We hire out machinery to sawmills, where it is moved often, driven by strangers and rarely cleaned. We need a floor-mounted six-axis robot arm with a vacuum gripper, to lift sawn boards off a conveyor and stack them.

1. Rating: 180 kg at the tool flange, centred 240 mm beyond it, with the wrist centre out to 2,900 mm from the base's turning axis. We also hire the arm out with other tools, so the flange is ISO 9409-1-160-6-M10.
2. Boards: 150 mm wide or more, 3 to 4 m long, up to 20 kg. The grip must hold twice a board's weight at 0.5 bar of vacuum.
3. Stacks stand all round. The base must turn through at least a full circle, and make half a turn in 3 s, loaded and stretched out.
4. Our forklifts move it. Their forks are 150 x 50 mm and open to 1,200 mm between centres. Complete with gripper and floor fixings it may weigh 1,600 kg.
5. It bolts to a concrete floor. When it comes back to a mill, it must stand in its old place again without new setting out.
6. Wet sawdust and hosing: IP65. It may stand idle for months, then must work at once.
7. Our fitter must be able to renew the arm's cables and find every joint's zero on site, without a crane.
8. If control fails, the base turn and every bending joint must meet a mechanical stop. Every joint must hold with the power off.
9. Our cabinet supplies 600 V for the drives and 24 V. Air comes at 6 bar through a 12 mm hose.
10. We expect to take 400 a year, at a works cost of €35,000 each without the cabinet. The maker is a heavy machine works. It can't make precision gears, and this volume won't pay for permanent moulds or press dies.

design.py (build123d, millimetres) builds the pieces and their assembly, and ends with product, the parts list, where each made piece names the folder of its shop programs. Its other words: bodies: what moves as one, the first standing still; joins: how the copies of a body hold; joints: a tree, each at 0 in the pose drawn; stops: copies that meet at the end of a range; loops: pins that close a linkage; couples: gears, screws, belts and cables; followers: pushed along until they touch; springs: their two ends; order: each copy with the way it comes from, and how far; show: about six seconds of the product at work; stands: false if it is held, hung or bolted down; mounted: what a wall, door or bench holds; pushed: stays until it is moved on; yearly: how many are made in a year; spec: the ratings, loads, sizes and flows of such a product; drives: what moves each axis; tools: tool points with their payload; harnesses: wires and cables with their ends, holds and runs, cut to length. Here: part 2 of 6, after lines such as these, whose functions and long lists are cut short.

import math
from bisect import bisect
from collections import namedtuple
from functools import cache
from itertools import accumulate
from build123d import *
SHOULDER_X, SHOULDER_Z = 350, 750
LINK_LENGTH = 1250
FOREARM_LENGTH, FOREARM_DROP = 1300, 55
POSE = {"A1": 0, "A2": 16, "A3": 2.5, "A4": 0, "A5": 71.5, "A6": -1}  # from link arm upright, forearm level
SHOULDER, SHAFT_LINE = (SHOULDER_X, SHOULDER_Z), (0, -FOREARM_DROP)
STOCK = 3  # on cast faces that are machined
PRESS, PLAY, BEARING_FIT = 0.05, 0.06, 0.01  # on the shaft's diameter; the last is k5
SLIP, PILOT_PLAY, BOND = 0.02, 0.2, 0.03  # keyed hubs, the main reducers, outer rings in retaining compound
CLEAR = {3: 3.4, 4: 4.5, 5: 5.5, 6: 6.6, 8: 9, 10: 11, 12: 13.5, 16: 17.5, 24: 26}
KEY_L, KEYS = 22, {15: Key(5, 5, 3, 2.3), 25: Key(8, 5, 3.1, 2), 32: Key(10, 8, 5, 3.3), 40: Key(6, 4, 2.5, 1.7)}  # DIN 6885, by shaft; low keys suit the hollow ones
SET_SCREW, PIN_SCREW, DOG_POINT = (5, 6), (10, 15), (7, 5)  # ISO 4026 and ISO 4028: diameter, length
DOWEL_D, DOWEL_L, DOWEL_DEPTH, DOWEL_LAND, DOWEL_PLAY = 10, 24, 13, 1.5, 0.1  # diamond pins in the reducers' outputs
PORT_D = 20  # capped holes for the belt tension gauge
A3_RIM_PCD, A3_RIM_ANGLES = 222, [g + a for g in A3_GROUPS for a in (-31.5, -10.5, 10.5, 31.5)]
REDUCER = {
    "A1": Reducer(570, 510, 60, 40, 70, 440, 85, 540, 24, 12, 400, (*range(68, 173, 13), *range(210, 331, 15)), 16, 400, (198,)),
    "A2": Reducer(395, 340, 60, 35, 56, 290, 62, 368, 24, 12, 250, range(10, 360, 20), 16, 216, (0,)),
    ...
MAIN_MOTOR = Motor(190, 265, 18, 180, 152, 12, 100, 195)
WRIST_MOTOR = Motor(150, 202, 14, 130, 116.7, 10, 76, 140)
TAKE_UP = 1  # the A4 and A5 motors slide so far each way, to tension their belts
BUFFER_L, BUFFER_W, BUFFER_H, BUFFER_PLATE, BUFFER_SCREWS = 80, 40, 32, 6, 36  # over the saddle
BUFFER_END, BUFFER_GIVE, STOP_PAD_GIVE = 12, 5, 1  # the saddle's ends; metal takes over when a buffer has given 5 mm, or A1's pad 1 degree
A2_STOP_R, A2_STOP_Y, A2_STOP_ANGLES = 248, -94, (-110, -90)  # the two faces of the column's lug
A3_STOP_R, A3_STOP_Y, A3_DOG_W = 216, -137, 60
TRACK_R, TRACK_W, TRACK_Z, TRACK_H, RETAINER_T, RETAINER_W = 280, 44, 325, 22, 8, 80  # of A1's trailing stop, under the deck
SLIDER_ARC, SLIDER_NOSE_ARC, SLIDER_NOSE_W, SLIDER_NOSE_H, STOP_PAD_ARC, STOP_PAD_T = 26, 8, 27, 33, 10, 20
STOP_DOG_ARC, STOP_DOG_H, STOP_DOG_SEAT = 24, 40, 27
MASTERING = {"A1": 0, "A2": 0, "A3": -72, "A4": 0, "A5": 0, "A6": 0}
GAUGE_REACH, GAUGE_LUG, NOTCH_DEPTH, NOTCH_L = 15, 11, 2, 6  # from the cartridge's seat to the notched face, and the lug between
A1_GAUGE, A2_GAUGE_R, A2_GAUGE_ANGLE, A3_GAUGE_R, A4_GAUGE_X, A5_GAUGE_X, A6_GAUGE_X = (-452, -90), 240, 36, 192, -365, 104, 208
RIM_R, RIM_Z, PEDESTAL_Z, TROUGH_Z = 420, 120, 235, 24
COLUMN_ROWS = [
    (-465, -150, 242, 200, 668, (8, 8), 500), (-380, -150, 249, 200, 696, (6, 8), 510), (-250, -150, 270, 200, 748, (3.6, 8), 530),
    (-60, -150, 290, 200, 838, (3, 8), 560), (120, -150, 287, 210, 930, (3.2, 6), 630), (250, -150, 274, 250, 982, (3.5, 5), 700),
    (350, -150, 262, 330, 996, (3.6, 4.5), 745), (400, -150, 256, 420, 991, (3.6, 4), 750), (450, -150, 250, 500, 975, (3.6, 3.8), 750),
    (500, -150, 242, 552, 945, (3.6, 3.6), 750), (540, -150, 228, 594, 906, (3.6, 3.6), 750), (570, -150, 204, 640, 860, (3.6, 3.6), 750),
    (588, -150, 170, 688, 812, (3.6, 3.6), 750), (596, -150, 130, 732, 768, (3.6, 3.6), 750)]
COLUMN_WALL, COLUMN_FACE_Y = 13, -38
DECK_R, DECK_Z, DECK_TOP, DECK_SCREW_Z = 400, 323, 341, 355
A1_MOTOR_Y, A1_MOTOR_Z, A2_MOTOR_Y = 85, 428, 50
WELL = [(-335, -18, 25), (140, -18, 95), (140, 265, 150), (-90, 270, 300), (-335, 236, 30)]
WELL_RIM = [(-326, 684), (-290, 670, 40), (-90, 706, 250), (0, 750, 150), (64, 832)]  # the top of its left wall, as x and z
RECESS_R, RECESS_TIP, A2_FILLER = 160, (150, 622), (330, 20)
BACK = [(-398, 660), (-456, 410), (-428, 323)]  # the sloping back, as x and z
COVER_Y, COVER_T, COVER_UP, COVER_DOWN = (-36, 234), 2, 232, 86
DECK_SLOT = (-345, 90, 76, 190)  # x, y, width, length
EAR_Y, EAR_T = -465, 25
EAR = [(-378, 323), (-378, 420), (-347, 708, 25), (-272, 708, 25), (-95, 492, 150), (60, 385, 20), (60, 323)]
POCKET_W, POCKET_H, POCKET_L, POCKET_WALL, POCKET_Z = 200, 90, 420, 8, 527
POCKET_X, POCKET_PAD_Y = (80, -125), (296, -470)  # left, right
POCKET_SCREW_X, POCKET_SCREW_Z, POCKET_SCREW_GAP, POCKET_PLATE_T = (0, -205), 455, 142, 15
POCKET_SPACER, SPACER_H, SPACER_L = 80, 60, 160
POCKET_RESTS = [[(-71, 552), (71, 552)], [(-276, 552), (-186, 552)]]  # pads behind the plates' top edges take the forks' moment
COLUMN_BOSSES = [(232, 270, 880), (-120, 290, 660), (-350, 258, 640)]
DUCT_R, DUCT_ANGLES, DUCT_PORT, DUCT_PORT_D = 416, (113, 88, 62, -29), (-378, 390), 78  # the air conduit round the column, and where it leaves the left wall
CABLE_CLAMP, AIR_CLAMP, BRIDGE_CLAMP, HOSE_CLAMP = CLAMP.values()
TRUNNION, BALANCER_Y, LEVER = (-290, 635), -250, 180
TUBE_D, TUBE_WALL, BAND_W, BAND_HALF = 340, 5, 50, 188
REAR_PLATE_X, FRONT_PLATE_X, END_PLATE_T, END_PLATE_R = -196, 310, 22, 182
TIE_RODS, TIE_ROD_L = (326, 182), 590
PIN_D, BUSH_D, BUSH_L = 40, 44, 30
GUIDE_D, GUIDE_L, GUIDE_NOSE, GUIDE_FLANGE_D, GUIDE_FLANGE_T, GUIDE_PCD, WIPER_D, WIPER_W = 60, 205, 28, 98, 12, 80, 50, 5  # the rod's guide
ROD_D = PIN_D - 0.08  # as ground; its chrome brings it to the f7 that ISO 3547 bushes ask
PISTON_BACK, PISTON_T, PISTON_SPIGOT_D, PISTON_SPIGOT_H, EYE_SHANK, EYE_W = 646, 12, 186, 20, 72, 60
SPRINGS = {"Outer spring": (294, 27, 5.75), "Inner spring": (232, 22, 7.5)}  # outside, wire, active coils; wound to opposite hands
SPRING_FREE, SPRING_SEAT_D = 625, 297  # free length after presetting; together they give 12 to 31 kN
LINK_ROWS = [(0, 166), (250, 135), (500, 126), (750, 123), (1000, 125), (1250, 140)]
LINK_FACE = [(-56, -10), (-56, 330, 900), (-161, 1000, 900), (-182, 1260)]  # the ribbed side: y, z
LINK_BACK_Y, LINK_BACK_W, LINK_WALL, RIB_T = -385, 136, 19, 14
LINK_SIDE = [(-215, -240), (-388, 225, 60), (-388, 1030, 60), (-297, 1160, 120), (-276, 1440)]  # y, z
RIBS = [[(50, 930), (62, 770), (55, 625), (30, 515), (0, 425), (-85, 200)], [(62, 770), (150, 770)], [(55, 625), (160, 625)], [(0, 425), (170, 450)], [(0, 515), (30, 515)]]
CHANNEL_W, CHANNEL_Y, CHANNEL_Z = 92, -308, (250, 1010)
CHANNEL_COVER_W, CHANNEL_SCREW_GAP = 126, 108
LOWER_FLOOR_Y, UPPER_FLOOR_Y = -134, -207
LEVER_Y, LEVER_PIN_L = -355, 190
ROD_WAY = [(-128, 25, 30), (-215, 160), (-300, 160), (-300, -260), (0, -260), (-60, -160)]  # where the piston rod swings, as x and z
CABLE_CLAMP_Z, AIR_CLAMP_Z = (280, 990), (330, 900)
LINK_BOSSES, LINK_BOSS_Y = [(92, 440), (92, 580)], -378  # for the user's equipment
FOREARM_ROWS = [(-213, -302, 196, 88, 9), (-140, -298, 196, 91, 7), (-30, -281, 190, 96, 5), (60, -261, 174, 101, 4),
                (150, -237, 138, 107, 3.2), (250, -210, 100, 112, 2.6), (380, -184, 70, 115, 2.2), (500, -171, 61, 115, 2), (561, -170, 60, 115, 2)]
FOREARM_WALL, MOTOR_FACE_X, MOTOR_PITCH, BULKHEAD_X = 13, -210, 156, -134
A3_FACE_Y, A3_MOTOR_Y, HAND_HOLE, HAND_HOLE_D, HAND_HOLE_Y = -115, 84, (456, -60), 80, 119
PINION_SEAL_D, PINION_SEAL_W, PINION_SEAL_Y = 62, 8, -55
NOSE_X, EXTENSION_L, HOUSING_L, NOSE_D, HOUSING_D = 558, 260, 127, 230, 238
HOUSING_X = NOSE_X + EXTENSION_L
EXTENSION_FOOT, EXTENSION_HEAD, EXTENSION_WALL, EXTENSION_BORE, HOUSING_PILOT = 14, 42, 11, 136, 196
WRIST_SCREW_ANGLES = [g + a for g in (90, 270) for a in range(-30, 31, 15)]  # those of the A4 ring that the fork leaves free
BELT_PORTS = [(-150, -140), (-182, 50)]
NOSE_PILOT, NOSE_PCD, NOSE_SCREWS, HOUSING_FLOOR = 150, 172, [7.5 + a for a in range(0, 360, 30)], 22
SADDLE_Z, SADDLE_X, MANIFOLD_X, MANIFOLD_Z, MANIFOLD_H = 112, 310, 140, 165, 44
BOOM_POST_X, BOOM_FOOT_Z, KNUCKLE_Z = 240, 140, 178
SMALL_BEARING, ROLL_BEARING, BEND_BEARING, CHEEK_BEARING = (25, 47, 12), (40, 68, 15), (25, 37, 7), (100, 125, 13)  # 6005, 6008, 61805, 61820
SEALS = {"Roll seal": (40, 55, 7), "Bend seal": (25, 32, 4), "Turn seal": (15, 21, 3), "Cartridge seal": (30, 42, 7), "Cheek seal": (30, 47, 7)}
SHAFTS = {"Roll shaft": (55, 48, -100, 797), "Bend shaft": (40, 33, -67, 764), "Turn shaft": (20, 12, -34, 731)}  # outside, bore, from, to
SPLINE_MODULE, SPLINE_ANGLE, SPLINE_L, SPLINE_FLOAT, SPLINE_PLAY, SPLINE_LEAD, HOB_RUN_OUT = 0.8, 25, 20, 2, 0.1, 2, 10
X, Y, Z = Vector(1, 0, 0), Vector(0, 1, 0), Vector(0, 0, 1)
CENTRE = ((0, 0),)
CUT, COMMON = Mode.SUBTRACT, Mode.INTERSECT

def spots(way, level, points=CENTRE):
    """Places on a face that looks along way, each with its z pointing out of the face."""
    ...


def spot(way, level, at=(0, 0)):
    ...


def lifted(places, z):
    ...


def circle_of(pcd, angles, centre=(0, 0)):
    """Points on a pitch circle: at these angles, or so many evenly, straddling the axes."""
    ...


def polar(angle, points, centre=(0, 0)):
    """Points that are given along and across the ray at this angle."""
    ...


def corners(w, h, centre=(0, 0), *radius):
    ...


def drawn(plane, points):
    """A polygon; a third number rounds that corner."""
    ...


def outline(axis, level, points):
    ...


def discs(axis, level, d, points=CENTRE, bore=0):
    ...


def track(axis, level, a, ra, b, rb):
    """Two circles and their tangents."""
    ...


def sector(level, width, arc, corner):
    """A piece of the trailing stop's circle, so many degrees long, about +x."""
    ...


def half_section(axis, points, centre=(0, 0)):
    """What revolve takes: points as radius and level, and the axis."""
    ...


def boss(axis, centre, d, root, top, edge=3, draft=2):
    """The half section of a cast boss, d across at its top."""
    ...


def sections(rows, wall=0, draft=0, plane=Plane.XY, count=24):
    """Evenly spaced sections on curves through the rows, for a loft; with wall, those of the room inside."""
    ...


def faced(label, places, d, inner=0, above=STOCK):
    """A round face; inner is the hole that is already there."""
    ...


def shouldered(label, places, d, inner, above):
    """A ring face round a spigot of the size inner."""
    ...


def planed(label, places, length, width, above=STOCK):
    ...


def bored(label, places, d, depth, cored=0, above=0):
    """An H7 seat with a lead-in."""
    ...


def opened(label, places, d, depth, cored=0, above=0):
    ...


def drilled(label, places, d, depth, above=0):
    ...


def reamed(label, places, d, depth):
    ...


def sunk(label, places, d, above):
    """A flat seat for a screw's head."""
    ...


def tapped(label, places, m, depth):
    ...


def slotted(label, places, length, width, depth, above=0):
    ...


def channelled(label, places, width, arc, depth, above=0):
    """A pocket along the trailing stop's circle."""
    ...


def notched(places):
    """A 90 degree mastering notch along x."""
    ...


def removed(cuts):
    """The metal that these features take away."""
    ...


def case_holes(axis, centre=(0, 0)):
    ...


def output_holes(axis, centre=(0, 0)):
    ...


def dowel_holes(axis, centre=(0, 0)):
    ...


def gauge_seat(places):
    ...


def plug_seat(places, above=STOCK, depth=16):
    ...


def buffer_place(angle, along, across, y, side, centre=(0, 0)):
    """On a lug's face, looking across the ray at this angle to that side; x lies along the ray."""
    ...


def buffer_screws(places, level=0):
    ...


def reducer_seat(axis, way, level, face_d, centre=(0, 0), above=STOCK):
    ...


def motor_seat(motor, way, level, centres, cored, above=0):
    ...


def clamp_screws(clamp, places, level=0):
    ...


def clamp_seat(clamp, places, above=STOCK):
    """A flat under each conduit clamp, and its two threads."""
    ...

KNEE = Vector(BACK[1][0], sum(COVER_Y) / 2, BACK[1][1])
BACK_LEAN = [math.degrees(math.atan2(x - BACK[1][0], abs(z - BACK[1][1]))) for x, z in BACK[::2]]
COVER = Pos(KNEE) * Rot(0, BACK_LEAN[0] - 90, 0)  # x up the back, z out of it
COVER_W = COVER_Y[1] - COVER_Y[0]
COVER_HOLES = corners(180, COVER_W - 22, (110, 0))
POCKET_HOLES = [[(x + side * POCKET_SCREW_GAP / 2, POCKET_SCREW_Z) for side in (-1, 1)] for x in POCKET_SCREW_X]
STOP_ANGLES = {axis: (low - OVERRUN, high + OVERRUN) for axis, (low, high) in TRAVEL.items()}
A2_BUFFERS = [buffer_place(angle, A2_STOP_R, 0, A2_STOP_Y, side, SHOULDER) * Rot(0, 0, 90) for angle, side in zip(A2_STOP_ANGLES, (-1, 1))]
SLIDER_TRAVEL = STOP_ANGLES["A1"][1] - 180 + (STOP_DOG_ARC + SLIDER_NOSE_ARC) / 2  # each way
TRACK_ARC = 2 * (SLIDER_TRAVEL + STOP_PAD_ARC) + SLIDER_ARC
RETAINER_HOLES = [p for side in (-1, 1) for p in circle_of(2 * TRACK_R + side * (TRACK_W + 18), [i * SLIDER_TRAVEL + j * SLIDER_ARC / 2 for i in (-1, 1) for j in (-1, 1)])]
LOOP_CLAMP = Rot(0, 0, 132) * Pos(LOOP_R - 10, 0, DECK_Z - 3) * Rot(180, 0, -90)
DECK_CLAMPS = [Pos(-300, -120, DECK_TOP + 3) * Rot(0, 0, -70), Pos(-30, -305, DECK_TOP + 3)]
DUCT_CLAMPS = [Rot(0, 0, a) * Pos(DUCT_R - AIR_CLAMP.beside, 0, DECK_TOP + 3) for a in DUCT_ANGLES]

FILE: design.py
COLUMN_GAUGE = spot("+Z", DECK_Z + GAUGE_LUG, A1_GAUGE)
A2_NOTCH_Y = COLUMN_FACE_Y - 10
A2_NOTCH = spots("-Y", A2_NOTCH_Y, circle_of(2 * A2_GAUGE_R, [A2_GAUGE_ANGLE], SHOULDER))[0] * Rot(0, 0, A2_GAUGE_ANGLE)
HOOD_SEATS = [spot("+Y", y, (x, z)) for x, y, z in COLUMN_BOSSES]
COLUMN_PLUGS = [spot("+Z", 996, A2_FILLER), spot("+Z", DECK_SCREW_Z, (0, -120))]  # fillers of A2 and A1
A2_DRAIN = spot("+Y", 44, (SHOULDER_X, SHOULDER_Z - 146))
TRUNNION_LOCKS = [Pos(TRUNNION[0], y, TRUNNION[1]) * Rot(0, lean, 0) * Pos(0, 0, d / 2) for y, lean, d in ((EAR_Y + EAR_T / 2, 51, 70), (-50, 0, 40))]
COLUMN_CUTS = [
    faced("A1 output face", spots("-Z", PEDESTAL_Z + REDUCER["A1"].face), REDUCER["A1"].out_d, 344, 7),
    drilled("A1 output screws", spots("-Z", PEDESTAL_Z + REDUCER["A1"].face, output_holes("A1")), CLEAR[16], 40),
    reamed("A1 dowel", spots("-Z", PEDESTAL_Z + REDUCER["A1"].face, dowel_holes("A1")), DOWEL_D, DOWEL_DEPTH),
    channelled("retainer seat", spots("-Z", TRACK_Z), RETAINER_W + 2, TRACK_ARC + 6, 0, STOCK),
    channelled("trailing stop's track", spots("-Z", TRACK_Z), TRACK_W, TRACK_ARC, TRACK_H),
    tapped("retainer screws", spots("-Z", TRACK_Z, RETAINER_HOLES), 8, 17),
    faced("A1 motor face", spots("+Z", A1_MOTOR_Z, [(0, A1_MOTOR_Y)]), 200, 160),
    slotted("A1 motor corners", [spot("+Z", A1_MOTOR_Z, (0, A1_MOTOR_Y)) * Rot(0, 0, a) for a in (-42, 42)], 251, 63, 0, STOCK),
    *motor_seat(MAIN_MOTOR, "+Z", A1_MOTOR_Z, [(0, A1_MOTOR_Y)], 160, 1),  # no chamfer mill passes the well's wall
    sunk("A1 screw seats", spots("+Z", DECK_SCREW_Z, output_holes("A1")), 27, 76),
    *clamp_seat(CABLE_CLAMP, [LOOP_CLAMP, *DECK_CLAMPS]),
    *clamp_seat(AIR_CLAMP, DUCT_CLAMPS),
    *reducer_seat("A2", "-Y", COLUMN_FACE_Y, 420, SHOULDER),
    sunk("notch pad", [A2_NOTCH], 30, STOCK), notched([A2_NOTCH]),
    bored("outer trunnion seat", spots("-Y", EAR_Y, [TRUNNION]), 70, EAR_T + 1),
    faced("A2 motor face", spots("+Y", A2_MOTOR_Y, [SHOULDER]), 264, 160),
    *motor_seat(MAIN_MOTOR, "+Y", A2_MOTOR_Y, [SHOULDER], 160),
    *(cut for way, y, holes, rests in zip(("+Y", "-Y"), POCKET_PAD_Y, POCKET_HOLES, POCKET_RESTS)
      for cut in (faced("fork pocket pads", spots(way, y, holes + rests), 60), tapped("fork pocket screws", spots(way, y, holes), 16, 24))),
    *gauge_seat([COLUMN_GAUGE]), *plug_seat(COLUMN_PLUGS), sunk("drain seat", [A2_DRAIN], 24, STOCK)]
COLUMN_JIG_CUTS = [tapped("cover screws", [COVER * Pos(*p) for p in COVER_HOLES], 6, 14), drilled("oil ways", COLUMN_PLUGS, 10, 86),
                   drilled("inner trunnion seat", spots("-Y", BALANCER_Y + BAND_HALF + 2, [TRUNNION]), 40, 46),
                   tapped("A2 drain", [A2_DRAIN], 16, 22), tapped("buffer screws", buffer_screws(A2_BUFFERS), 6, 15), tapped("hood screws", HOOD_SEATS, 8, 10),
                   tapped("trunnion set screws", lifted(TRUNNION_LOCKS, 25), 10, 29)]


def stop_lug(level, inner, outer):
    """The wedge between the A2 buffers."""
    ends = [(inner, 0, 4), (outer, 0, 4)]
    return outline("Y", level, polar(A2_STOP_ANGLES[0], ends, SHOULDER) + polar(A2_STOP_ANGLES[1], ends[::-1], SHOULDER))


@cache
def column_casting():
    with BuildPart() as room:  # the hollow round the shoulder motor
        loft(sections(COLUMN_ROWS[3:11], COLUMN_WALL + 3, count=16))
        revolve(*half_section("Y", [(0, -30), (226, -30), (226, 165, 90), (0, 165)], SHOULDER))
        extrude(outline("X", -100, [(COLUMN_FACE_Y + 16, DECK_TOP + 20), (320, DECK_TOP + 20), (320, 1020), (COLUMN_FACE_Y + 16, 1020)]), 700, X, mode=COMMON)
        extrude(outline("Z", 300, [(-200, -60), (153, -60, 100), (153, 310, 160), (-200, 310)]), 720, Z, mode=CUT)
        revolve(*half_section("Y", [(0, -30), (204, -30), (204, 0), (186, 12), (186, 44, 8), (130, 44), (127, A2_MOTOR_Y + STOCK), (0, A2_MOTOR_Y + STOCK)], SHOULDER), mode=CUT)
        extrude(discs("Z", 900, 36, [A2_FILLER]), 110, Z, mode=CUT)
    with BuildPart() as cradle:  # carries the outer trunnion
        inner = EAR_Y + EAR_T
        extrude(outline("X", -378, [(EAR_Y, 720), (EAR_Y, 415, 50), (-375, DECK_Z + 1, 50), (-60, DECK_Z + 1), (-60, DECK_TOP + 1), (-365, DECK_TOP + 1, 30), (inner, 422, 30), (inner, 720)]), 440, X)
        extrude(outline("X", -378, [(-30, 330), (-365, 330), (-450, 420), (-450, 450), (-385, 450, 20), (-320, 392, 90), (-180, 392, 90), (-115, 450, 20), (-30, 450)]), 18, X)
        extrude(outline("Y", EAR_Y, EAR), 440, Y, mode=COMMON)
    with BuildPart() as column:
        loft(sections(COLUMN_ROWS, count=34))
        extrude(outline("Y", COLUMN_FACE_Y + 1, [(620, DECK_Z), (620, 1020), (-330, 1020), (-330, 740), *BACK]), 350, Y, mode=COMMON)
        add(room.part, mode=CUT)
        extrude(outline("Z", DECK_TOP, WELL), 700, Z, mode=CUT)
        extrude(outline("Y", 230, WELL_RIM + [(WELL_RIM[0][0], 900)]), 80, Y, mode=CUT)
        extrude(track("Y", 120, SHOULDER, RECESS_R, (RECESS_TIP[0] + 30, RECESS_TIP[1] + 20), 28), 200, Y, mode=CUT)
        extrude(outline("X", -470, corners(COVER_W - 46, 610 - DECK_TOP, (KNEE.Y, (610 + DECK_TOP) / 2), 15)), 170, X, mode=CUT)
        extrude(outline("Y", COVER_Y[0] + 26, [(-300, 590), (-394, 590), (-380, 662, 10), (-300, 680)]), COVER_W - 52, Y, mode=CUT)
        extrude(outline("X", 40, corners(90, 130, (185, 560), 40)), 130, X, mode=CUT)  # way for the shoulder motor's cables
        revolve(*half_section("Z", [(0, 330), (174, 330), (177, 317), (218, 317), (218, 313), (234, 313), (238, DECK_Z), (DECK_R, DECK_Z),
                                    (DECK_R, DECK_TOP - 4), (DECK_R - 4, DECK_TOP), (245, DECK_TOP), (225, DECK_SCREW_Z + 2), (0, DECK_SCREW_Z + 2)]))
        add(cradle.part)
        extrude(Rot(0, 0, -TRACK_ARC / 4 - 2) * sector(DECK_TOP - 2, RETAINER_W + 4, TRACK_ARC / 2 + 2, 16), 18, Z)  # roofs the track
        revolve(*boss("Z", (0, A1_MOTOR_Y), 196, 350, A1_MOTOR_Z + STOCK, 1, 1))
        extrude(discs("Z", 350, 32, corners(MAIN_MOTOR.bolts, MAIN_MOTOR.bolts, (0, A1_MOTOR_Y))), A1_MOTOR_Z + STOCK - 350, Z)
        revolve(*half_section("Z", [(0, 300), (40, 300), (40, 352), (82, 352, 12), (82, 440), (0, 440)], (0, A1_MOTOR_Y)), mode=CUT)
        revolve(*boss("Y", SHOULDER, 406, -30, COLUMN_FACE_Y - STOCK, 1))
        revolve(*half_section("Y", [(0, -50), (166, -50), (166, 27, 2), (82, 27), (82, 60), (0, 60)], SHOULDER), mode=CUT)
        revolve(*boss("Y", TRUNNION, 84, -30, BALANCER_Y + BAND_HALF + 2))
        extrude(stop_lug(A2_STOP_Y - BUFFER_L / 2, A2_STOP_R - BUFFER_W / 2, A2_STOP_R + BUFFER_W / 2 + 6), BUFFER_L + 24, Y)
        extrude(stop_lug(COLUMN_FACE_Y + 8, 195, A2_STOP_R + BUFFER_W), 24, Y)  # ties the lug to the reducer's ring
        revolve(*boss("Y", (A2_NOTCH.position.X, A2_NOTCH.position.Z), 24, -10, A2_NOTCH_Y - STOCK, 1))
        extrude(A2_DRAIN * discs("Z", 2, 30), 6, -Y)
        for holes, rests, root, top in zip(POCKET_HOLES, POCKET_RESTS, (272, EAR_Y + EAR_T - 4), (POCKET_PAD_Y[0] + STOCK, POCKET_PAD_Y[1] - STOCK)):
            for centre in holes:
                revolve(*boss("Y", centre, 46, root - math.copysign(12, top), top, 2))
            for centre in rests:
                revolve(*boss("Y", centre, 36, root, top, 2))
        for x, y, z in COLUMN_BOSSES:
            revolve(*boss("Y", (x, z), 28, y - 22, y))
        for place in (LOOP_CLAMP, *DECK_CLAMPS):
            extrude(drawn(Plane(place).offset(STOCK), corners(40, 88, (0, 0), 16)), 12, -Plane(place).z_dir)
        for place in DUCT_CLAMPS:
            extrude(drawn(Plane(place).offset(STOCK), corners(30, 70, (0, 0), 14)), 12, -Z)
        revolve(*boss("Z", A2_FILLER, 34, 974, 998, 1, 5))
        extrude(track("Z", DECK_Z, A1_GAUGE, 18, (-365, A1_GAUGE[1]), 36), GAUGE_LUG + 2, Z)
        extrude(outline("Z", 300, corners(*DECK_SLOT[2:], DECK_SLOT[:2], 30)), 45, Z, mode=CUT)
        extrude(outline("Y", -45, corners(84, 92, (-332, DECK_TOP + 48), 30)), 60, Y, mode=CUT)  # way for the arm's conduit
        extrude(discs("Y", 200, DUCT_PORT_D, [DUCT_PORT]), 80, Y, mode=CUT)
    return column.part


def make_column():
    with BuildPart() as column:
        add(column_casting())
        add(removed(COLUMN_CUTS + COLUMN_JIG_CUTS), mode=CUT)
    return column.part


SLIDER_H, SLIDER_BODY, SLIDER_NOSE = TRACK_H - 0.4, (TRACK_W - 0.6, SLIDER_ARC, 3), (SLIDER_NOSE_W, SLIDER_NOSE_ARC, 2)


def make_trailing_stop():
    """The dog on the base pushes it along its track to one pad or the other, so that A1 turns more than once round."""
    with BuildPart() as slider:
        extrude(sector(0, *SLIDER_BODY), SLIDER_H, Z)
        extrude(sector(0, *SLIDER_NOSE), SLIDER_NOSE_H, -Z)
    return slider.part


def make_stop_pad():
    with BuildPart() as pad:
        extrude(sector(0, TRACK_W, STOP_PAD_ARC, 10), STOP_PAD_T, Z)
    return pad.part


def make_stop_retainer():
    with BuildPart() as plate:
        extrude(sector(0, RETAINER_W, TRACK_ARC + 4, 10), RETAINER_T, Z)
        extrude(sector(0, SLIDER_NOSE_W + 2, 2 * (SLIDER_TRAVEL + STOP_PAD_GIVE) + SLIDER_NOSE_ARC, 3), RETAINER_T, Z, mode=CUT)  # its ends stop the nose
        extrude(discs("Z", 0, CLEAR[8], RETAINER_HOLES), RETAINER_T, Z, mode=CUT)
    return plate.part


STOP_DOG_SEATS = spots("+Z", STOP_DOG_SEAT, [case_holes("A1")[k] for k in (0, -1)])
STOP_DOG_CUTS = [sunk("screw seats", STOP_DOG_SEATS, 20, STOP_DOG_H - STOP_DOG_SEAT), drilled("screw holes", STOP_DOG_SEATS, 12.5, STOP_DOG_SEAT + 1)]


def make_stop_dog(cuts=STOP_DOG_CUTS):
    with BuildPart() as dog:
        extrude(sector(0, TRACK_W + 2, STOP_DOG_ARC, 3), STOP_DOG_H, Z)
        if cuts:
            add(removed(cuts), mode=CUT)
    return dog.part


def make_buffer_saddle():
    """Its raised ends stop the dog when the buffer between them has given way."""
    with BuildPart() as saddle:
        extrude(outline("Z", 0, corners(BUFFER_L, BUFFER_W, (0, 0), 4)), BUFFER_H - BUFFER_GIVE, Z)
        extrude(outline("Z", BUFFER_PLATE, corners(BUFFER_L - 2 * BUFFER_END, 2 * BUFFER_W)), BUFFER_H, Z, mode=CUT)
        extrude(discs("Z", 0, CLEAR[6], [(side * BUFFER_SCREWS / 2, 0) for side in (-1, 1)]), BUFFER_PLATE, Z, mode=CUT)
    return saddle.part


def make_rear_cover():
    bend = math.radians(sum(BACK_LEAN))
    tip = (-COVER_DOWN * math.cos(bend), -COVER_DOWN * math.sin(bend))
    with BuildPart() as cover:
        extrude(outline("Y", -COVER_W / 2, [(COVER_UP, 0), (0, 0, COVER_T), tip, (tip[0] - COVER_T * math.sin(bend), tip[1] + COVER_T * math.cos(bend)),
                                            (-COVER_T * math.tan(bend / 2), COVER_T, 2 * COVER_T), (COVER_UP, COVER_T)]), COVER_W, Y)
        extrude(discs("Z", 0, CLEAR[6], COVER_HOLES), COVER_T, Z, mode=CUT)
    return cover.part


def box_section(w, h, length):
    with BuildPart() as tube:
        with BuildSketch(Plane.YZ):
            RectangleRounded(w, h, 2 * POCKET_WALL)
            RectangleRounded(w - 2 * POCKET_WALL, h - 2 * POCKET_WALL, POCKET_WALL, mode=CUT)
        extrude(amount=length / 2, both=True)
    return tube.part


def make_fork_pocket():
    return box_section(POCKET_W, POCKET_H, POCKET_L)


def make_pocket_spacer():
    return box_section(SPACER_L, SPACER_H, POCKET_SPACER)


def make_pocket_plate():
    with BuildPart() as plate:
        extrude(outline("Z", 0, corners(210, 145, (0, 44.5), 10)), POCKET_PLATE_T, Z)
        extrude(discs("Z", 0, CLEAR[16], [(side * POCKET_SCREW_GAP / 2, 0) for side in (-1, 1)]), POCKET_PLATE_T, Z, mode=CUT)
    return plate.part


# ---------------------------------------------------------------- counterbalance

LEVER_PIN = (SHOULDER_X - LEVER * math.cos(math.radians(POSE["A2"])), SHOULDER_Z + LEVER * math.sin(math.radians(POSE["A2"])))
PIN_REACH = math.dist(LEVER_PIN, TRUNNION)
BALANCER_TILT = math.degrees(math.atan2(LEVER_PIN[1] - TRUNNION[1], LEVER_PIN[0] - TRUNNION[0]))
SPRING_FITTED = FRONT_PLATE_X - (PIN_REACH - PISTON_BACK)
TUBE_SPIGOT = TUBE_D - 2 * TUBE_WALL - 3
REAR_TUBE_L, FRONT_TUBE_L = -REAR_PLATE_X - BAND_W / 2, FRONT_PLATE_X - BAND_W / 2
TIE_HOLES = corners(*TIE_RODS)


def shield(level, shrink=0, peak=214):
    """The six-sided outline of the end plates and the band."""
    w, shoulder, peak = END_PLATE_R - shrink, 101 - shrink / 2, peak - 1.2 * shrink
    return outline("Z", level, [(i * x, i * y, r - shrink) for i in (1, -1) for x, y, r in ((w, -shoulder, 19), (w, shoulder, 19), (0, peak, 170))])


def plate_cuts():
    return [faced("inner face", spots("+Z", 4), 340), shouldered("tube seat", spots("+Z", 0), 430, TUBE_SPIGOT, 7),
            drilled("tie rod holes", spots("+Z", 0, TIE_HOLES), CLEAR[16], END_PLATE_T + 3),
            sunk("nut seats", spots("-Z", -END_PLATE_T, TIE_HOLES), 32, 2)]


REAR_PLATE_CUTS = plate_cuts() + [sunk("plug seats", spots("-Z", -END_PLATE_T - 4, corners(180, 180)), 18, 2)]
REAR_PLATE_JIG_CUTS = [tapped("jacking holes", spots("-Z", -END_PLATE_T - 4, corners(180, 180)), 10, END_PLATE_T + 11)]  # screws here take the springs' preload off the pins
GUIDE_HOLES = circle_of(GUIDE_PCD, 4)
FRONT_PLATE_CUTS = plate_cuts() + [opened("spring seat", spots("+Z", 4), SPRING_SEAT_D, 4), bored("guide seat", spots("+Z", 0), GUIDE_D, END_PLATE_T + 6.5, 0, 4),
                                   tapped("guide screws", spots("+Z", 0, GUIDE_HOLES), 8, 21)]
BAND_CUTS = [*(cut for way, z in (("+Z", BAND_W / 2), ("-Z", -BAND_W / 2)) for cut in [shouldered("tube seat", spots(way, z), 430, TUBE_SPIGOT, 16)]),
             drilled("tie rod holes", spots("+Z", BAND_W / 2, TIE_HOLES), CLEAR[16], BAND_W + 3.5),
             *(cut for way, x in (("+X", BAND_HALF), ("-X", -BAND_HALF))
               for cut in (faced("trunnion face", spots(way, x), 84, 0, 5), bored("bush seat", spots(way, x), BUSH_D - 10, BUSH_L - 5)))]


@cache
def end_plate_casting():
    with BuildPart() as plate:
        loft([shield(STOCK, 0, 206), shield(-END_PLATE_T - 2, 1, 174)])  # bevelled, to clear the link arm as it leans back
        revolve(*boss("Z", (0, 0), 334, STOCK, 4 + STOCK, 1))
        revolve(*boss("Z", (0, 0), 300, -END_PLATE_T, -END_PLATE_T - 6, 2, 20))
    return plate.part


def make_rear_plate():
    with BuildPart() as plate:
        add(end_plate_casting())
        add(removed(REAR_PLATE_CUTS + REAR_PLATE_JIG_CUTS), mode=CUT)
    return plate.part


def make_front_plate():
    with BuildPart() as plate:
        add(end_plate_casting())
        add(removed(FRONT_PLATE_CUTS), mode=CUT)
    return plate.part


@cache
def band_casting():
    with BuildPart() as band:
        loft([shield(0), shield(BAND_W / 2 + STOCK, 1)])
        revolve(*boss("Z", (0, 0), 335, 0, BAND_W / 2 + 6, 1))
        extrude(outline("Z", 0, corners(2 * BAND_HALF + 8, 60, (0, 0), 3)), BAND_W / 2 + 2, Z, taper=2)
        revolve(*half_section("Z", [(0, 0), (152, 0), (154, 40), (0, 40)]), mode=CUT)
        mirror(about=Plane.XY)
    return band.part


def make_trunnion_band():
    with BuildPart() as band:
        add(band_casting())
        add(removed(BAND_CUTS), mode=CUT)
    return band.part


def make_tube(d, bore, length):
    with BuildPart() as tube:
        extrude(discs("Z", 0, d, bore=bore), length, Z)
    return tube.part


def make_rear_tube():
    return make_tube(TUBE_D, TUBE_D - 2 * TUBE_WALL, REAR_TUBE_L)


def make_front_tube():
    return make_tube(TUBE_D, TUBE_D - 2 * TUBE_WALL, FRONT_TUBE_L)


def make_spring(name):
    outside, wire, _ = SPRINGS[name]
    return make_tube(outside, outside - 2 * wire, SPRING_FITTED)


def stepped(start, *steps, edge=1, lead=0):
    """The outside of a turned piece, as radius and z: steps are diameter and end. Both ends are chamfered, and with lead the shoulders too."""
    points, z = [], start
    for (before, _), (d, end), (after, _) in zip(steps[:1] + steps, steps, steps[1:] + steps[-1:]):
        points += [(d / 2 - lead, z), (d / 2, z + 2 * lead)] if lead and d - before > 2 else [(d / 2, z)]
        points += [(d / 2, end - 2 * lead), (d / 2 - lead, end)] if lead and d - after > 2 else [(d / 2, end)]
        z = end
    (r0, z0), (r1, z1) = points[0], points[-1]
    return [(r0 - edge, z0), (r0, z0 + abs(edge)), *points[1:-1], (r1, z1 - abs(edge)), (r1 - edge, z1)]


def make_turned(outside, inside=None, cuts=()):
    with BuildPart() as piece:
        revolve(*half_section("Z", outside + (inside or [(0, outside[0][1]), (0, outside[-1][1])])[::-1]))
        if cuts:
            add(removed(cuts), mode=CUT)
    return piece.part


JOURNAL = (PIN_D - 10 - PLAY, BUSH_L - 6)
OUTER_TRUNNION = stepped(EAR_Y - BALANCER_Y + BAND_HALF, (70 - PLAY, -0.2), JOURNAL)
INNER_TRUNNION = stepped(-42, (40 - PLAY, -0.2), JOURNAL)
LEVER_PIN_OUTSIDE = stepped(0, (PIN_D + 2 - PLAY, 58), (PIN_D - PLAY, LEVER_PIN_L))
ROD_SHOULDER = PISTON_SPIGOT_H - PISTON_BACK
ROD_OUTSIDE = stepped(-PISTON_BACK - PISTON_T, (24, ROD_SHOULDER - 6), (19.6, ROD_SHOULDER), (ROD_D, -EYE_SHANK), (19.6, 6 - EYE_SHANK), (24, 30 - EYE_SHANK), edge=2)
PISTON_OUTSIDE = stepped(-PISTON_T, (295, 0), (PISTON_SPIGOT_D, PISTON_SPIGOT_H))
PISTON_INSIDE = [(12, -PISTON_T), (12, PISTON_SPIGOT_H)]
EYE_R = 36
EYE_CUTS = [bored("bush seat", spots("+Z", EYE_W / 2), BUSH_D, EYE_W + 1), tapped("rod thread", spots("-X", -EYE_SHANK), 24, 35)]
GUIDE_OUTSIDE = stepped(-GUIDE_NOSE, (GUIDE_D - PLAY, 0), (GUIDE_FLANGE_D, GUIDE_FLANGE_T), (GUIDE_D, GUIDE_L))
GUIDE_INSIDE = stepped(-GUIDE_NOSE, (WIPER_D, WIPER_W - GUIDE_NOSE), (BUSH_D, WIPER_W + BUSH_L - GUIDE_NOSE), (PIN_D + 2, GUIDE_L - BUSH_L), (BUSH_D, GUIDE_L), edge=-0.5)
GUIDE_CUTS = [drilled("screw holes", spots("-Z", 0, GUIDE_HOLES), CLEAR[8], GUIDE_FLANGE_T + 1)]
PIVOTS = {"Outer trunnion": (OUTER_TRUNNION, spot("+Y", BALANCER_Y - BAND_HALF, TRUNNION), TRUNNION_LOCKS[0]),  # profile, place, and that of its screw
          "Inner trunnion": (INNER_TRUNNION, spot("-Y", BALANCER_Y + BAND_HALF, TRUNNION), TRUNNION_LOCKS[1]),
          "Lever pin": (LEVER_PIN_OUTSIDE, spot("+Y", LEVER_Y + 10, (-LEVER, 0)), spot("-Z", -PIN_D / 2 - 1, (-LEVER, LEVER_Y + 35)))}


def pivot_cuts(name):
    """A screw's dog point stands in the cross hole, so that the pin neither turns nor walks"""
    outside, place, lock = PIVOTS[name]
    return [tapped("puller thread", spots("-Z", outside[0][1]), 10, 16), drilled("lock hole", [place.inverse() * lock], DOG_POINT[0] + 0.2, DOG_POINT[1] + 1)]


def make_pivot(name):
    return make_turned(PIVOTS[name][0], cuts=pivot_cuts(name))


def make_rod_guide():
    """Its two bushes, 200 apart, carry the piston clear of the tube."""
    return make_turned(GUIDE_OUTSIDE, GUIDE_INSIDE, GUIDE_CUTS)


def make_piston_rod():
    return make_turned(ROD_OUTSIDE)


def make_piston():
    return make_turned(PISTON_OUTSIDE, PISTON_INSIDE)


def make_rod_eye(cuts=EYE_CUTS):
    with BuildPart() as eye:
        with BuildSketch():
            Circle(EYE_R)
            Rectangle(EYE_SHANK, 44, align=(Align.MAX, Align.CENTER))
        extrude(amount=EYE_W / 2, both=True)
        if cuts:
            add(removed(cuts), mode=CUT)
    return eye.part


# ---------------------------------------------------------------- link arm

CHANNEL_HOLES = [(side * CHANNEL_SCREW_GAP / 2, z) for z in (CHANNEL_Z[0] + 20, sum(CHANNEL_Z) / 2, CHANNEL_Z[1] - 20) for side in (-1, 1)]
CHANNEL_CLAMPS = [spot("-Y", CHANNEL_Y, (0, z)) * Rot(0, 0, 90) for z in CABLE_CLAMP_Z]
BACK_CLAMPS = [spot("-Y", LINK_BACK_Y, (0, z)) * Rot(0, 0, 90) for z in AIR_CLAMP_Z]
A3_NOTCH_Y = A3_STOP_Y - BUFFER_W / 2
A2_GAUGE, A2_GAUGE_ROOT = polar(A2_GAUGE_ANGLE + MASTERING["A2"], [(A2_GAUGE_R, 0), (A2_GAUGE_R - 40, 0)])
LINK_GAUGES = [spot("-Y", A2_NOTCH_Y - GAUGE_REACH, A2_GAUGE), spot("-Y", A3_NOTCH_Y - GAUGE_REACH, (0, LINK_LENGTH + A3_GAUGE_R))]
A2_OUTPUT_Y, A3_OUTPUT_Y = COLUMN_FACE_Y - REDUCER["A2"].face, A3_FACE_Y - REDUCER["A3"].face
ELBOW = (0, LINK_LENGTH)
A3_RIM_HOLES = circle_of(A3_RIM_PCD, A3_RIM_ANGLES, ELBOW)
LINK_GAUGE_SEATS, LINK_GAUGE_THREADS = gauge_seat(LINK_GAUGES)
LINK_CUTS = [
    faced("A2 output seat", spots("+Y", A2_OUTPUT_Y), REDUCER["A2"].out_d, 200, 5),
    drilled("A2 output screws", spots("+Y", A2_OUTPUT_Y, output_holes("A2")), CLEAR[16], 40),
    faced("A3 output seat", spots("+Y", A3_OUTPUT_Y, [ELBOW]), REDUCER["A3"].out_d, 150, 5),
    drilled("A3 output screws", spots("+Y", A3_OUTPUT_Y, output_holes("A3", ELBOW)), CLEAR[16], 38),
    drilled("A3 rim screws", spots("+Y", A3_OUTPUT_Y, A3_RIM_HOLES), CLEAR[10], 38),
    reamed("dowels", spots("+Y", A2_OUTPUT_Y, dowel_holes("A2")) + spots("+Y", A3_OUTPUT_Y, dowel_holes("A3", ELBOW)), DOWEL_D, DOWEL_DEPTH),
    sunk("A2 screw seats", spots("-Y", LOWER_FLOOR_Y, output_holes("A2")), 31, 3),
    sunk("A3 screw seats", spots("-Y", UPPER_FLOOR_Y, output_holes("A3", ELBOW)), 31, 3),
    sunk("A3 rim screw seats", spots("-Y", UPPER_FLOOR_Y, A3_RIM_HOLES), 22, 3),
    planed("cover face", [spot("-Y", LINK_BACK_Y, (0, 628)) * Rot(0, 0, 90)], 860, 220),
    opened("pin recess", spots("-Y", LEVER_Y, [(-LEVER, 0)]), 60, 10, 32, 1),
    drilled("pin hole", spots("-Y", LEVER_Y + 10, [(-LEVER, 0)]), PIN_D, LEVER_PIN_L, 11),
    bored("pin seat", spots("-Y", LEVER_Y + 10, [(-LEVER, 0)]), PIN_D + 2, 62, PIN_D),
    tapped("cover screws", spots("-Y", LINK_BACK_Y, CHANNEL_HOLES) + clamp_screws(BRIDGE_CLAMP, BACK_CLAMPS), 6, 15),
    tapped("equipment screws", spots("-Y", LINK_BOSS_Y, LINK_BOSSES), 8, 16),
    LINK_GAUGE_SEATS]
LEVER_LOCK = PIVOTS["Lever pin"][2]
LINK_JIG_CUTS = [tapped("clamp screws", clamp_screws(CABLE_CLAMP, CHANNEL_CLAMPS), 6, 15), tapped("pin set screw", lifted([LEVER_LOCK], 28), 10, 32), LINK_GAUGE_THREADS]


def link_sections():
    """D-shaped sections; the ribbed face and the back are trimmed from them afterwards."""
    faces, back = [], LINK_BACK_Y - 2 * STOCK
    for z, w in LINK_ROWS:
        flank = [(w + 2, -45), (w - 2.5, -255), (0.4 * w + 60, back + 26), (LINK_BACK_W / 2, back)]
        with BuildSketch(Plane.XY.offset(z)) as section:
            with BuildLine():
                for side in (-1, 1):
                    Bezier([(side * u, v) for u, v in flank])
                for u, v in (flank[0], flank[-1]):
                    Line((-u, v), (u, v))
            make_face()
        faces.append(section.sketch)
    return faces

def rib_pattern():
    with BuildSketch(Plane.XZ) as ribs:
        for a, b in ((Vector(side * p[0], p[1]), Vector(side * q[0], q[1])) for rib in RIBS for p, q in zip(rib, rib[1:]) for side in (-1, 1)):
            SlotCenterPoint((a + b) / 2, b, RIB_T)
        with Locations((0, 930), (0, LINK_LENGTH - A3_STOP_R - BUFFER_L / 2 + RIB_T)):
            Rectangle(320, RIB_T)
    return ribs.sketch


@cache
def link_casting():
    lower_hub = half_section("Y", [(0, -52), (220, -52, 5), (220, -112, 30), (176, -175, 60), (164, -330), (0, -330)])
    upper_hub = half_section("Y", [(0, -171), (167, -171, 4), (163, -240, 200), (146, -320), (0, -320)], ELBOW)
    side = [(w - LINK_WALL - 6, z) for z, w in LINK_ROWS]
    opening = outline("Y", -205, side + [(-x, z) for x, z in side[::-1]])
    with BuildPart() as pockets:
        extrude(opening, 165, Y)
        extrude(opening, 145, -Y, taper=15)
        extrude(outline("Z", -10, corners(CHANNEL_W + 40, 140, (0, CHANNEL_Y - 48))), 1300, Z, mode=CUT)
        revolve(*half_section("Y", [(0, 0), (222, 0), (222, -114), (168, -140), (168, -400), (0, -400)]), mode=CUT)
        revolve(*half_section("Y", [(0, 0), (169, 0), (169, -186), (146, -206), (150, -400), (0, -400)], ELBOW), mode=CUT)
        extrude(outline("X", -300, [(p[0] + 50, p[1]) for p in LINK_SIDE] + [(-450, 1440), (-450, -240)]), 600, X, mode=CUT)
        extrude(rib_pattern(), 400, -Y, mode=CUT)
        extrude(track("Y", -262 + RIB_T, ELBOW, 120 + RIB_T, (0, 1050), CHANNEL_W / 2 + 4 + RIB_T), 150, -Y, mode=CUT)
        extrude(outline("Y", 0, corners(500, 1030, (0, 625))), 400, -Y, mode=COMMON)
    with BuildPart() as link:
        loft(link_sections())
        extrude(outline("X", -300, [(0, -10), *LINK_FACE, (0, 1260)]), 600, X, mode=CUT)
        revolve(*lower_hub)
        revolve(*upper_hub)
        extrude(outline("X", -300, LINK_SIDE + [(-450, 1440), (-450, -240)]), 600, X, mode=CUT)
        extrude(outline("Y", BALANCER_Y + 35, ROD_WAY), 200, -Y, mode=CUT)
        loft([track("Y", y, (-LEVER, 0), r, (x, 165), 70) for y, r, x in ((-140, 54, -80), (-290, 51, -62), (LEVER_Y, 46, -34))])
        extrude(outline("Y", BALANCER_Y + 35, ROD_WAY), 70, -Y, mode=CUT)
        add(pockets.part, mode=CUT)
        tip = A2_STOP_R + BUFFER_W / 2 + 2
        for face, angle, hand in zip(A2_STOP_ANGLES, STOP_ANGLES["A2"], (-1, 1)):  # dogs that meet the A2 buffers squarely
            dog = [(180, hand * BUFFER_H), (tip, hand * BUFFER_H, 2), (tip, hand * 62, 12), (160, hand * 130)]
            extrude(outline("Y", A2_STOP_Y + BUFFER_L / 2, polar(face + angle, dog)), BUFFER_L, -Y)
        extrude(outline("Y", A3_STOP_Y + BUFFER_W / 2, corners(A3_DOG_W, BUFFER_L, (0, LINK_LENGTH - A3_STOP_R), 3)), 90, -Y)  # the dog of A3
        extrude(outline("Y", -174, corners(A3_DOG_W - 8, BUFFER_L, (0, LINK_LENGTH - 190))), 30, -Y)
        extrude(outline("Y", -178, corners(32, 94, (-156, LINK_LENGTH), 8)), 100, -Y, taper=2)  # flat behind the elbow
        for centre in LINK_BOSSES:
            revolve(*boss("Y", centre, 30, -282, LINK_BOSS_Y))
        extrude(track("Y", A2_NOTCH_Y - GAUGE_REACH - 2, A2_GAUGE, 16, A2_GAUGE_ROOT, 26), GAUGE_LUG + 2, Y)
        revolve(*half_section("Y", [(0, -40), (204, -40), (202, -96, 4), (102, -96), (98, -106), (0, -106)]), mode=CUT)
        revolve(*half_section("Y", [(0, -128), (90, -128), (98, LOWER_FLOOR_Y - 2), (145, LOWER_FLOOR_Y - 2, 4), (146, -400), (0, -400)]), mode=CUT)
        revolve(*half_section("Y", [(0, -160), (78, -160), (74, -181), (0, -181)], ELBOW), mode=CUT)
        revolve(*half_section("Y", [(0, -200), (63, -200), (69, UPPER_FLOOR_Y - 2), (127, UPPER_FLOOR_Y - 2, 4), (133, -400), (0, -400)], ELBOW), mode=CUT)
        extrude(track("Y", -262, ELBOW, 120, (0, 1050), CHANNEL_W / 2 + 6), 140, -Y, mode=CUT)
        extrude(outline("Z", 100, corners(CHANNEL_W, 100, (0, CHANNEL_Y - 50), 2)), 1000, Z, mode=CUT)
        extrude(discs("Y", -90, 32, [(-LEVER, 0)]), 280, -Y, mode=CUT)
        extrude(discs("Y", -90, 26, [(-168, 60)]), 240, -Y, mode=CUT)  # lightening core
        extrude(track("Y", A3_NOTCH_Y - GAUGE_REACH - 2, (0, LINK_LENGTH + 168), 22, (0, LINK_LENGTH + A3_GAUGE_R), 16), GAUGE_LUG + 2, Y)
        revolve(*boss("Y", (0, LINK_LENGTH + 156), 26, -172, -215, 8, 8))
    return link.part


def make_link_arm():
    with BuildPart() as link:
        add(link_casting())
        add(removed(LINK_CUTS + LINK_JIG_CUTS), mode=CUT)
    return link.part


def make_channel_cover():
    with BuildPart() as cover:
        extrude(outline("Z", 0, corners(CHANNEL_COVER_W, CHANNEL_Z[1] - CHANNEL_Z[0], (0, sum(CHANNEL_Z) / 2), 8)), COVER_T, Z)
        extrude(discs("Z", 0, CLEAR[6], CHANNEL_HOLES + [(side * BRIDGE_CLAMP.screws / 2, z) for z in AIR_CLAMP_Z for side in (-1, 1)]), COVER_T, Z, mode=CUT)
    return cover.part


# ---------------------------------------------------------------- forearm

MOTOR_LINES = [(0, k * MOTOR_PITCH - FOREARM_DROP) for k in (-1, 1, 0)]  # A4, A5, A6
A3_FACES = [(angle - 90, side) for angle, side in zip(STOP_ANGLES["A3"], (-1, 1))]  # where the link arm's dog stops, and on which side of it the lug lies
A3_LUG_OFFSET = A3_DOG_W / 2 + BUFFER_H
A3_BUFFERS = [buffer_place(angle, A3_STOP_R, side * A3_LUG_OFFSET, A3_STOP_Y, -side) for angle, side in A3_FACES]
A3_NOTCH = spot("-Y", A3_NOTCH_Y) * Rot(0, 0, 90 + MASTERING["A3"]) * Pos(A3_GAUGE_R, 0)
BELT_PORT_SEATS = spots("-Y", -85, BELT_PORTS)
SADDLE_CLAMP = Pos(SADDLE_X, -30, SADDLE_Z) * Rot(0, 0, 90)
SIDE_CLAMP = spot("+Y", 116, (-20, 172)) * Rot(0, 0, 180)
BOOM_FOOT = spot("+Z", BOOM_FOOT_Z, (BOOM_POST_X, 0))
MANIFOLD = spot("+Z", MANIFOLD_Z, (MANIFOLD_X, 0))
MANIFOLD_HOLES = [MANIFOLD * Pos(0, y) for y in (-28, 28)]
FOREARM_PLUGS = [spot("+Z", 172, (0, -88)), spot("-Z", -278, (0, -68))]  # filler, drain
FOREARM_CUTS = [
    *reducer_seat("A3", "-Y", A3_FACE_Y, 340),
    bored("pinion seal seat", spots("-Y", PINION_SEAL_Y), PINION_SEAL_D, 14),
    planed("lug's top", [A3_NOTCH * Pos(12, 0) * Rot(0, 0, 90)], 250, 76), notched([A3_NOTCH]),
    sunk("port seats", BELT_PORT_SEATS, PORT_D + 6, 6), drilled("belt ports", BELT_PORT_SEATS, PORT_D, 14),
    faced("A3 motor recess", spots("+Y", A3_MOTOR_Y + 4), 256, 240, 20),
    faced("A3 motor face", spots("+Y", A3_MOTOR_Y), 256, 160, 4),
    *motor_seat(MAIN_MOTOR, "+Y", A3_MOTOR_Y, CENTRE, 160),
    planed("wrist motor face", spots("-X", MOTOR_FACE_X, [SHAFT_LINE]), 190, 520),
    *motor_seat(WRIST_MOTOR._replace(spigot=WRIST_MOTOR.spigot + 2 * TAKE_UP), "-X", MOTOR_FACE_X, MOTOR_LINES[:2], 118),
    *motor_seat(WRIST_MOTOR, "-X", MOTOR_FACE_X, MOTOR_LINES[2:], 118),
    bored("roll shaft bearing", spots("-X", BULKHEAD_X, [SHAFT_LINE]), 68 + BOND, 15, 54),
    faced("nose", spots("+X", NOSE_X, [SHAFT_LINE]), NOSE_D + 14, 136),
    bored("nose pilot", spots("+X", NOSE_X, [SHAFT_LINE]), NOSE_PILOT, 7, 136),
    tapped("wrist screws", spots("+X", NOSE_X, circle_of(NOSE_PCD, NOSE_SCREWS, SHAFT_LINE)), 10, 22),
    *clamp_seat(CABLE_CLAMP, [SADDLE_CLAMP, SIDE_CLAMP]),
    faced("manifold seat", [MANIFOLD], 100),
    tapped("manifold screws", MANIFOLD_HOLES, 6, 15),
    faced("boom seat", [BOOM_FOOT], 48),
    tapped("boom post", [BOOM_FOOT], 16, 32),
    *plug_seat(FOREARM_PLUGS),
    drilled("oil way", FOREARM_PLUGS[:1], 10, 34)]
FOREARM_JIG_CUTS = [drilled("drain way", FOREARM_PLUGS[1:], 14, 138), tapped("buffer screws", buffer_screws(A3_BUFFERS), 6, 15)]


def elbow_lug(level, inner, outer):
    """The block between the A3 buffers."""
    (first, a), (second, b) = A3_FACES
    side = [(inner, A3_LUG_OFFSET), (outer, A3_LUG_OFFSET), (outer, A3_LUG_OFFSET + 16)]
    return outline("Y", level, polar(first, [(r, a * w, 3) for r, w in side]) + polar(second, [(r, b * w, 3) for r, w in side[::-1]]))


def forearm_sections(wall=0):
    return sections([(x, z0, z1, -w, w, (n, n), 0) for x, z0, z1, w, n in FOREARM_ROWS], wall, 2, Plane.XZ, 20)


@cache
def forearm_casting():
    with BuildPart() as room:
        loft(forearm_sections(FOREARM_WALL))
        for start, end in ((-220, MOTOR_FACE_X + 16), (BULKHEAD_X, BULKHEAD_X + 22), (NOSE_X - 30, NOSE_X + 10)):
            extrude(outline("X", start, corners(300, 700)), end - start, X, mode=CUT)
        revolve(*half_section("Y", [(0, -42), (156, -42, 8), (156, -72), (168, -80), (168, -130), (0, -130)]), mode=CUT)
        revolve(*boss("Y", (0, 0), 276, 130, A3_MOTOR_Y - 22, 8), mode=CUT)
    with BuildPart() as arm:
        loft(forearm_sections())
        revolve(*boss("Y", (0, 0), 334, -40, A3_FACE_Y - STOCK, 2))
        revolve(*boss("Y", (0, 0), 282, 40, 108, 8))
        inner, outer = A3_STOP_R - BUFFER_L / 2, A3_STOP_R + BUFFER_L / 2 + 2
        extrude(elbow_lug(A3_FACE_Y + 2, inner, outer), A3_FACE_Y + 2 - A3_NOTCH_Y + STOCK, -Y)
        loft([elbow_lug(A3_FACE_Y + 2, 130, outer), elbow_lug(-45, 130, inner)], ruled=True)
        for place in (SADDLE_CLAMP, SIDE_CLAMP):
            extrude(drawn(Plane(place).offset(STOCK), corners(40, 88, (0, 0), 16)), 60, -Plane(place).z_dir)
        revolve(*boss("Z", (MANIFOLD_X, 0), 88, 100, MANIFOLD_Z + STOCK))
        revolve(*boss("Z", (BOOM_POST_X, 0), 40, 80, BOOM_FOOT_Z + STOCK, 1))
        revolve(*boss("Z", (0, -88), 36, 140, 174))
        add(room.part, mode=CUT)
        revolve(*boss("Z", (0, -68), 34, -145, -280, 2, 1))
        revolve(*boss("Y", HAND_HOLE, 104, 88, HAND_HOLE_Y, 5))
        extrude(discs("Y", 60, HAND_HOLE_D, [HAND_HOLE]), 70, Y, mode=CUT)
        revolve(*boss("Y", (0, 0), 274, -125, -55, 2), mode=CUT)
        revolve(*half_section("Y", [(0, 50), (82, 50), (82, A3_MOTOR_Y + STOCK), (124, A3_MOTOR_Y + STOCK), (125, 112), (0, 112)]), mode=CUT)
        extrude(discs("X", -220, 120, MOTOR_LINES), 30, X, mode=CUT)
        extrude(discs("X", BULKHEAD_X - 1, 56, [SHAFT_LINE]), 24, X, mode=CUT)
        extrude(discs("X", NOSE_X - 35, 138, [SHAFT_LINE]), 45, X, mode=CUT)
    return arm.part


def make_forearm():
    with BuildPart() as arm:
        add(forearm_casting())
        add(removed(FOREARM_CUTS + FOREARM_JIG_CUTS), mode=CUT)
    return arm.part


def spigot(d):
    r = (d - PLAY) / 2
    return [(r - 1, -6), (r, -5), (r, 0)]


NOSE_HOLES = circle_of(NOSE_PCD, NOSE_SCREWS)
WRIST_HOLES = circle_of(REDUCER["A4"].pcd, WRIST_SCREW_ANGLES)
A4_CASE_HOLES = circle_of(REDUCER["A4"].pcd, [a for a in REDUCER["A4"].count if a not in WRIST_SCREW_ANGLES])
EXTENSION_OUTSIDE = spigot(NOSE_PILOT) + [(NOSE_D / 2 - 1, 0), (NOSE_D / 2, 1), (HOUSING_D / 2, EXTENSION_L / 2), (HOUSING_D / 2, EXTENSION_L - 0.5), (HOUSING_D / 2 - 0.5, EXTENSION_L)]
EXTENSION_INSIDE = stepped(-6, (EXTENSION_BORE, EXTENSION_L - EXTENSION_HEAD - 10), (HOUSING_PILOT, EXTENSION_L), edge=-0.5)
EXTENSION_ROOM = [(0, EXTENSION_FOOT + STOCK), (NOSE_D / 2 - EXTENSION_WALL, EXTENSION_FOOT + STOCK, 5), (HOUSING_D / 2 - EXTENSION_WALL, EXTENSION_L - EXTENSION_HEAD - 30, 20),
                  (HOUSING_PILOT / 2 - STOCK, EXTENSION_L - EXTENSION_HEAD), (0, EXTENSION_L - EXTENSION_HEAD)]
EXTENSION_CUTS = [drilled("screw holes", spots("-Z", 0, NOSE_HOLES), CLEAR[10], EXTENSION_FOOT + 1), tapped("wrist screws", spots("+Z", EXTENSION_L, WRIST_HOLES), 10, 32)]
ROLL_SEAL_Z = ROLL_BEARING[2] - 4
HOUSING_OUTSIDE = spigot(HOUSING_PILOT) + stepped(0, (HOUSING_D, HOUSING_L), edge=0.5)
HOUSING_INSIDE = stepped(-6, (ROLL_BEARING[1] + BOND, ROLL_BEARING[2] - 6), (SEALS["Roll seal"][1], ROLL_SEAL_Z + SEALS["Roll seal"][2]), (48, HOUSING_L - REDUCER["A4"].back - 2), (REDUCER["A4"].spigot, HOUSING_L), edge=-0.5)
HOUSING_ROOM = [(0, HOUSING_FLOOR), (42, HOUSING_FLOOR, 4), (52, 14, 4), (97, 14, 6), (97, HOUSING_L - 38), (0, HOUSING_L - 38)]  # holds the oil of A4
HOUSING_PLUGS = [spot(way, side * (HOUSING_D / 2 - 4), (0, 56)) for way, side in (("+X", 1), ("-X", -1))]
HOUSING_CUTS = [drilled("screw holes", spots("-Z", 0, WRIST_HOLES) + spots("+Z", HOUSING_L, WRIST_HOLES), CLEAR[10], HOUSING_L / 2 + 1),
                tapped("A4 case screws", spots("+Z", HOUSING_L, A4_CASE_HOLES), 10, 24),
                *plug_seat(HOUSING_PLUGS, 4, 22),
                notched([spot("-X", -HOUSING_D / 2, (0, FOREARM_LENGTH + A4_GAUGE_X - HOUSING_X)) * Rot(0, 0, 90)])]


def make_extension():
    """A smooth barrel: its screws stand inside, and the driver reaches them through the wrist's pilot."""
    with BuildPart() as extension:
        revolve(*half_section("Z", EXTENSION_OUTSIDE + EXTENSION_INSIDE[::-1]))
        revolve(*half_section("Z", EXTENSION_ROOM), mode=CUT)
        extrude(discs("Z", EXTENSION_FOOT, HOUSING_PILOT), STOCK + 1, Z, mode=CUT)  # the screws' seat
        add(removed(EXTENSION_CUTS), mode=CUT)
    return extension.part


def make_wrist_housing():
    with BuildPart() as housing:
        revolve(*half_section("Z", HOUSING_OUTSIDE + HOUSING_INSIDE[::-1]))
        revolve(*half_section("Z", HOUSING_ROOM), mode=CUT)
        add(removed(HOUSING_CUTS), mode=CUT)
    return housing.part


def key_seats(d, levels):
    return [slotted("key seats", [Pos(d / 2, 0, z) * Rot(0, 90, 0) for z in levels], KEY_L, KEYS[d].width, KEYS[d].seat)]


def spline_teeth(tube):
    return round(SHAFTS[tube][1] / SPLINE_MODULE) + 2
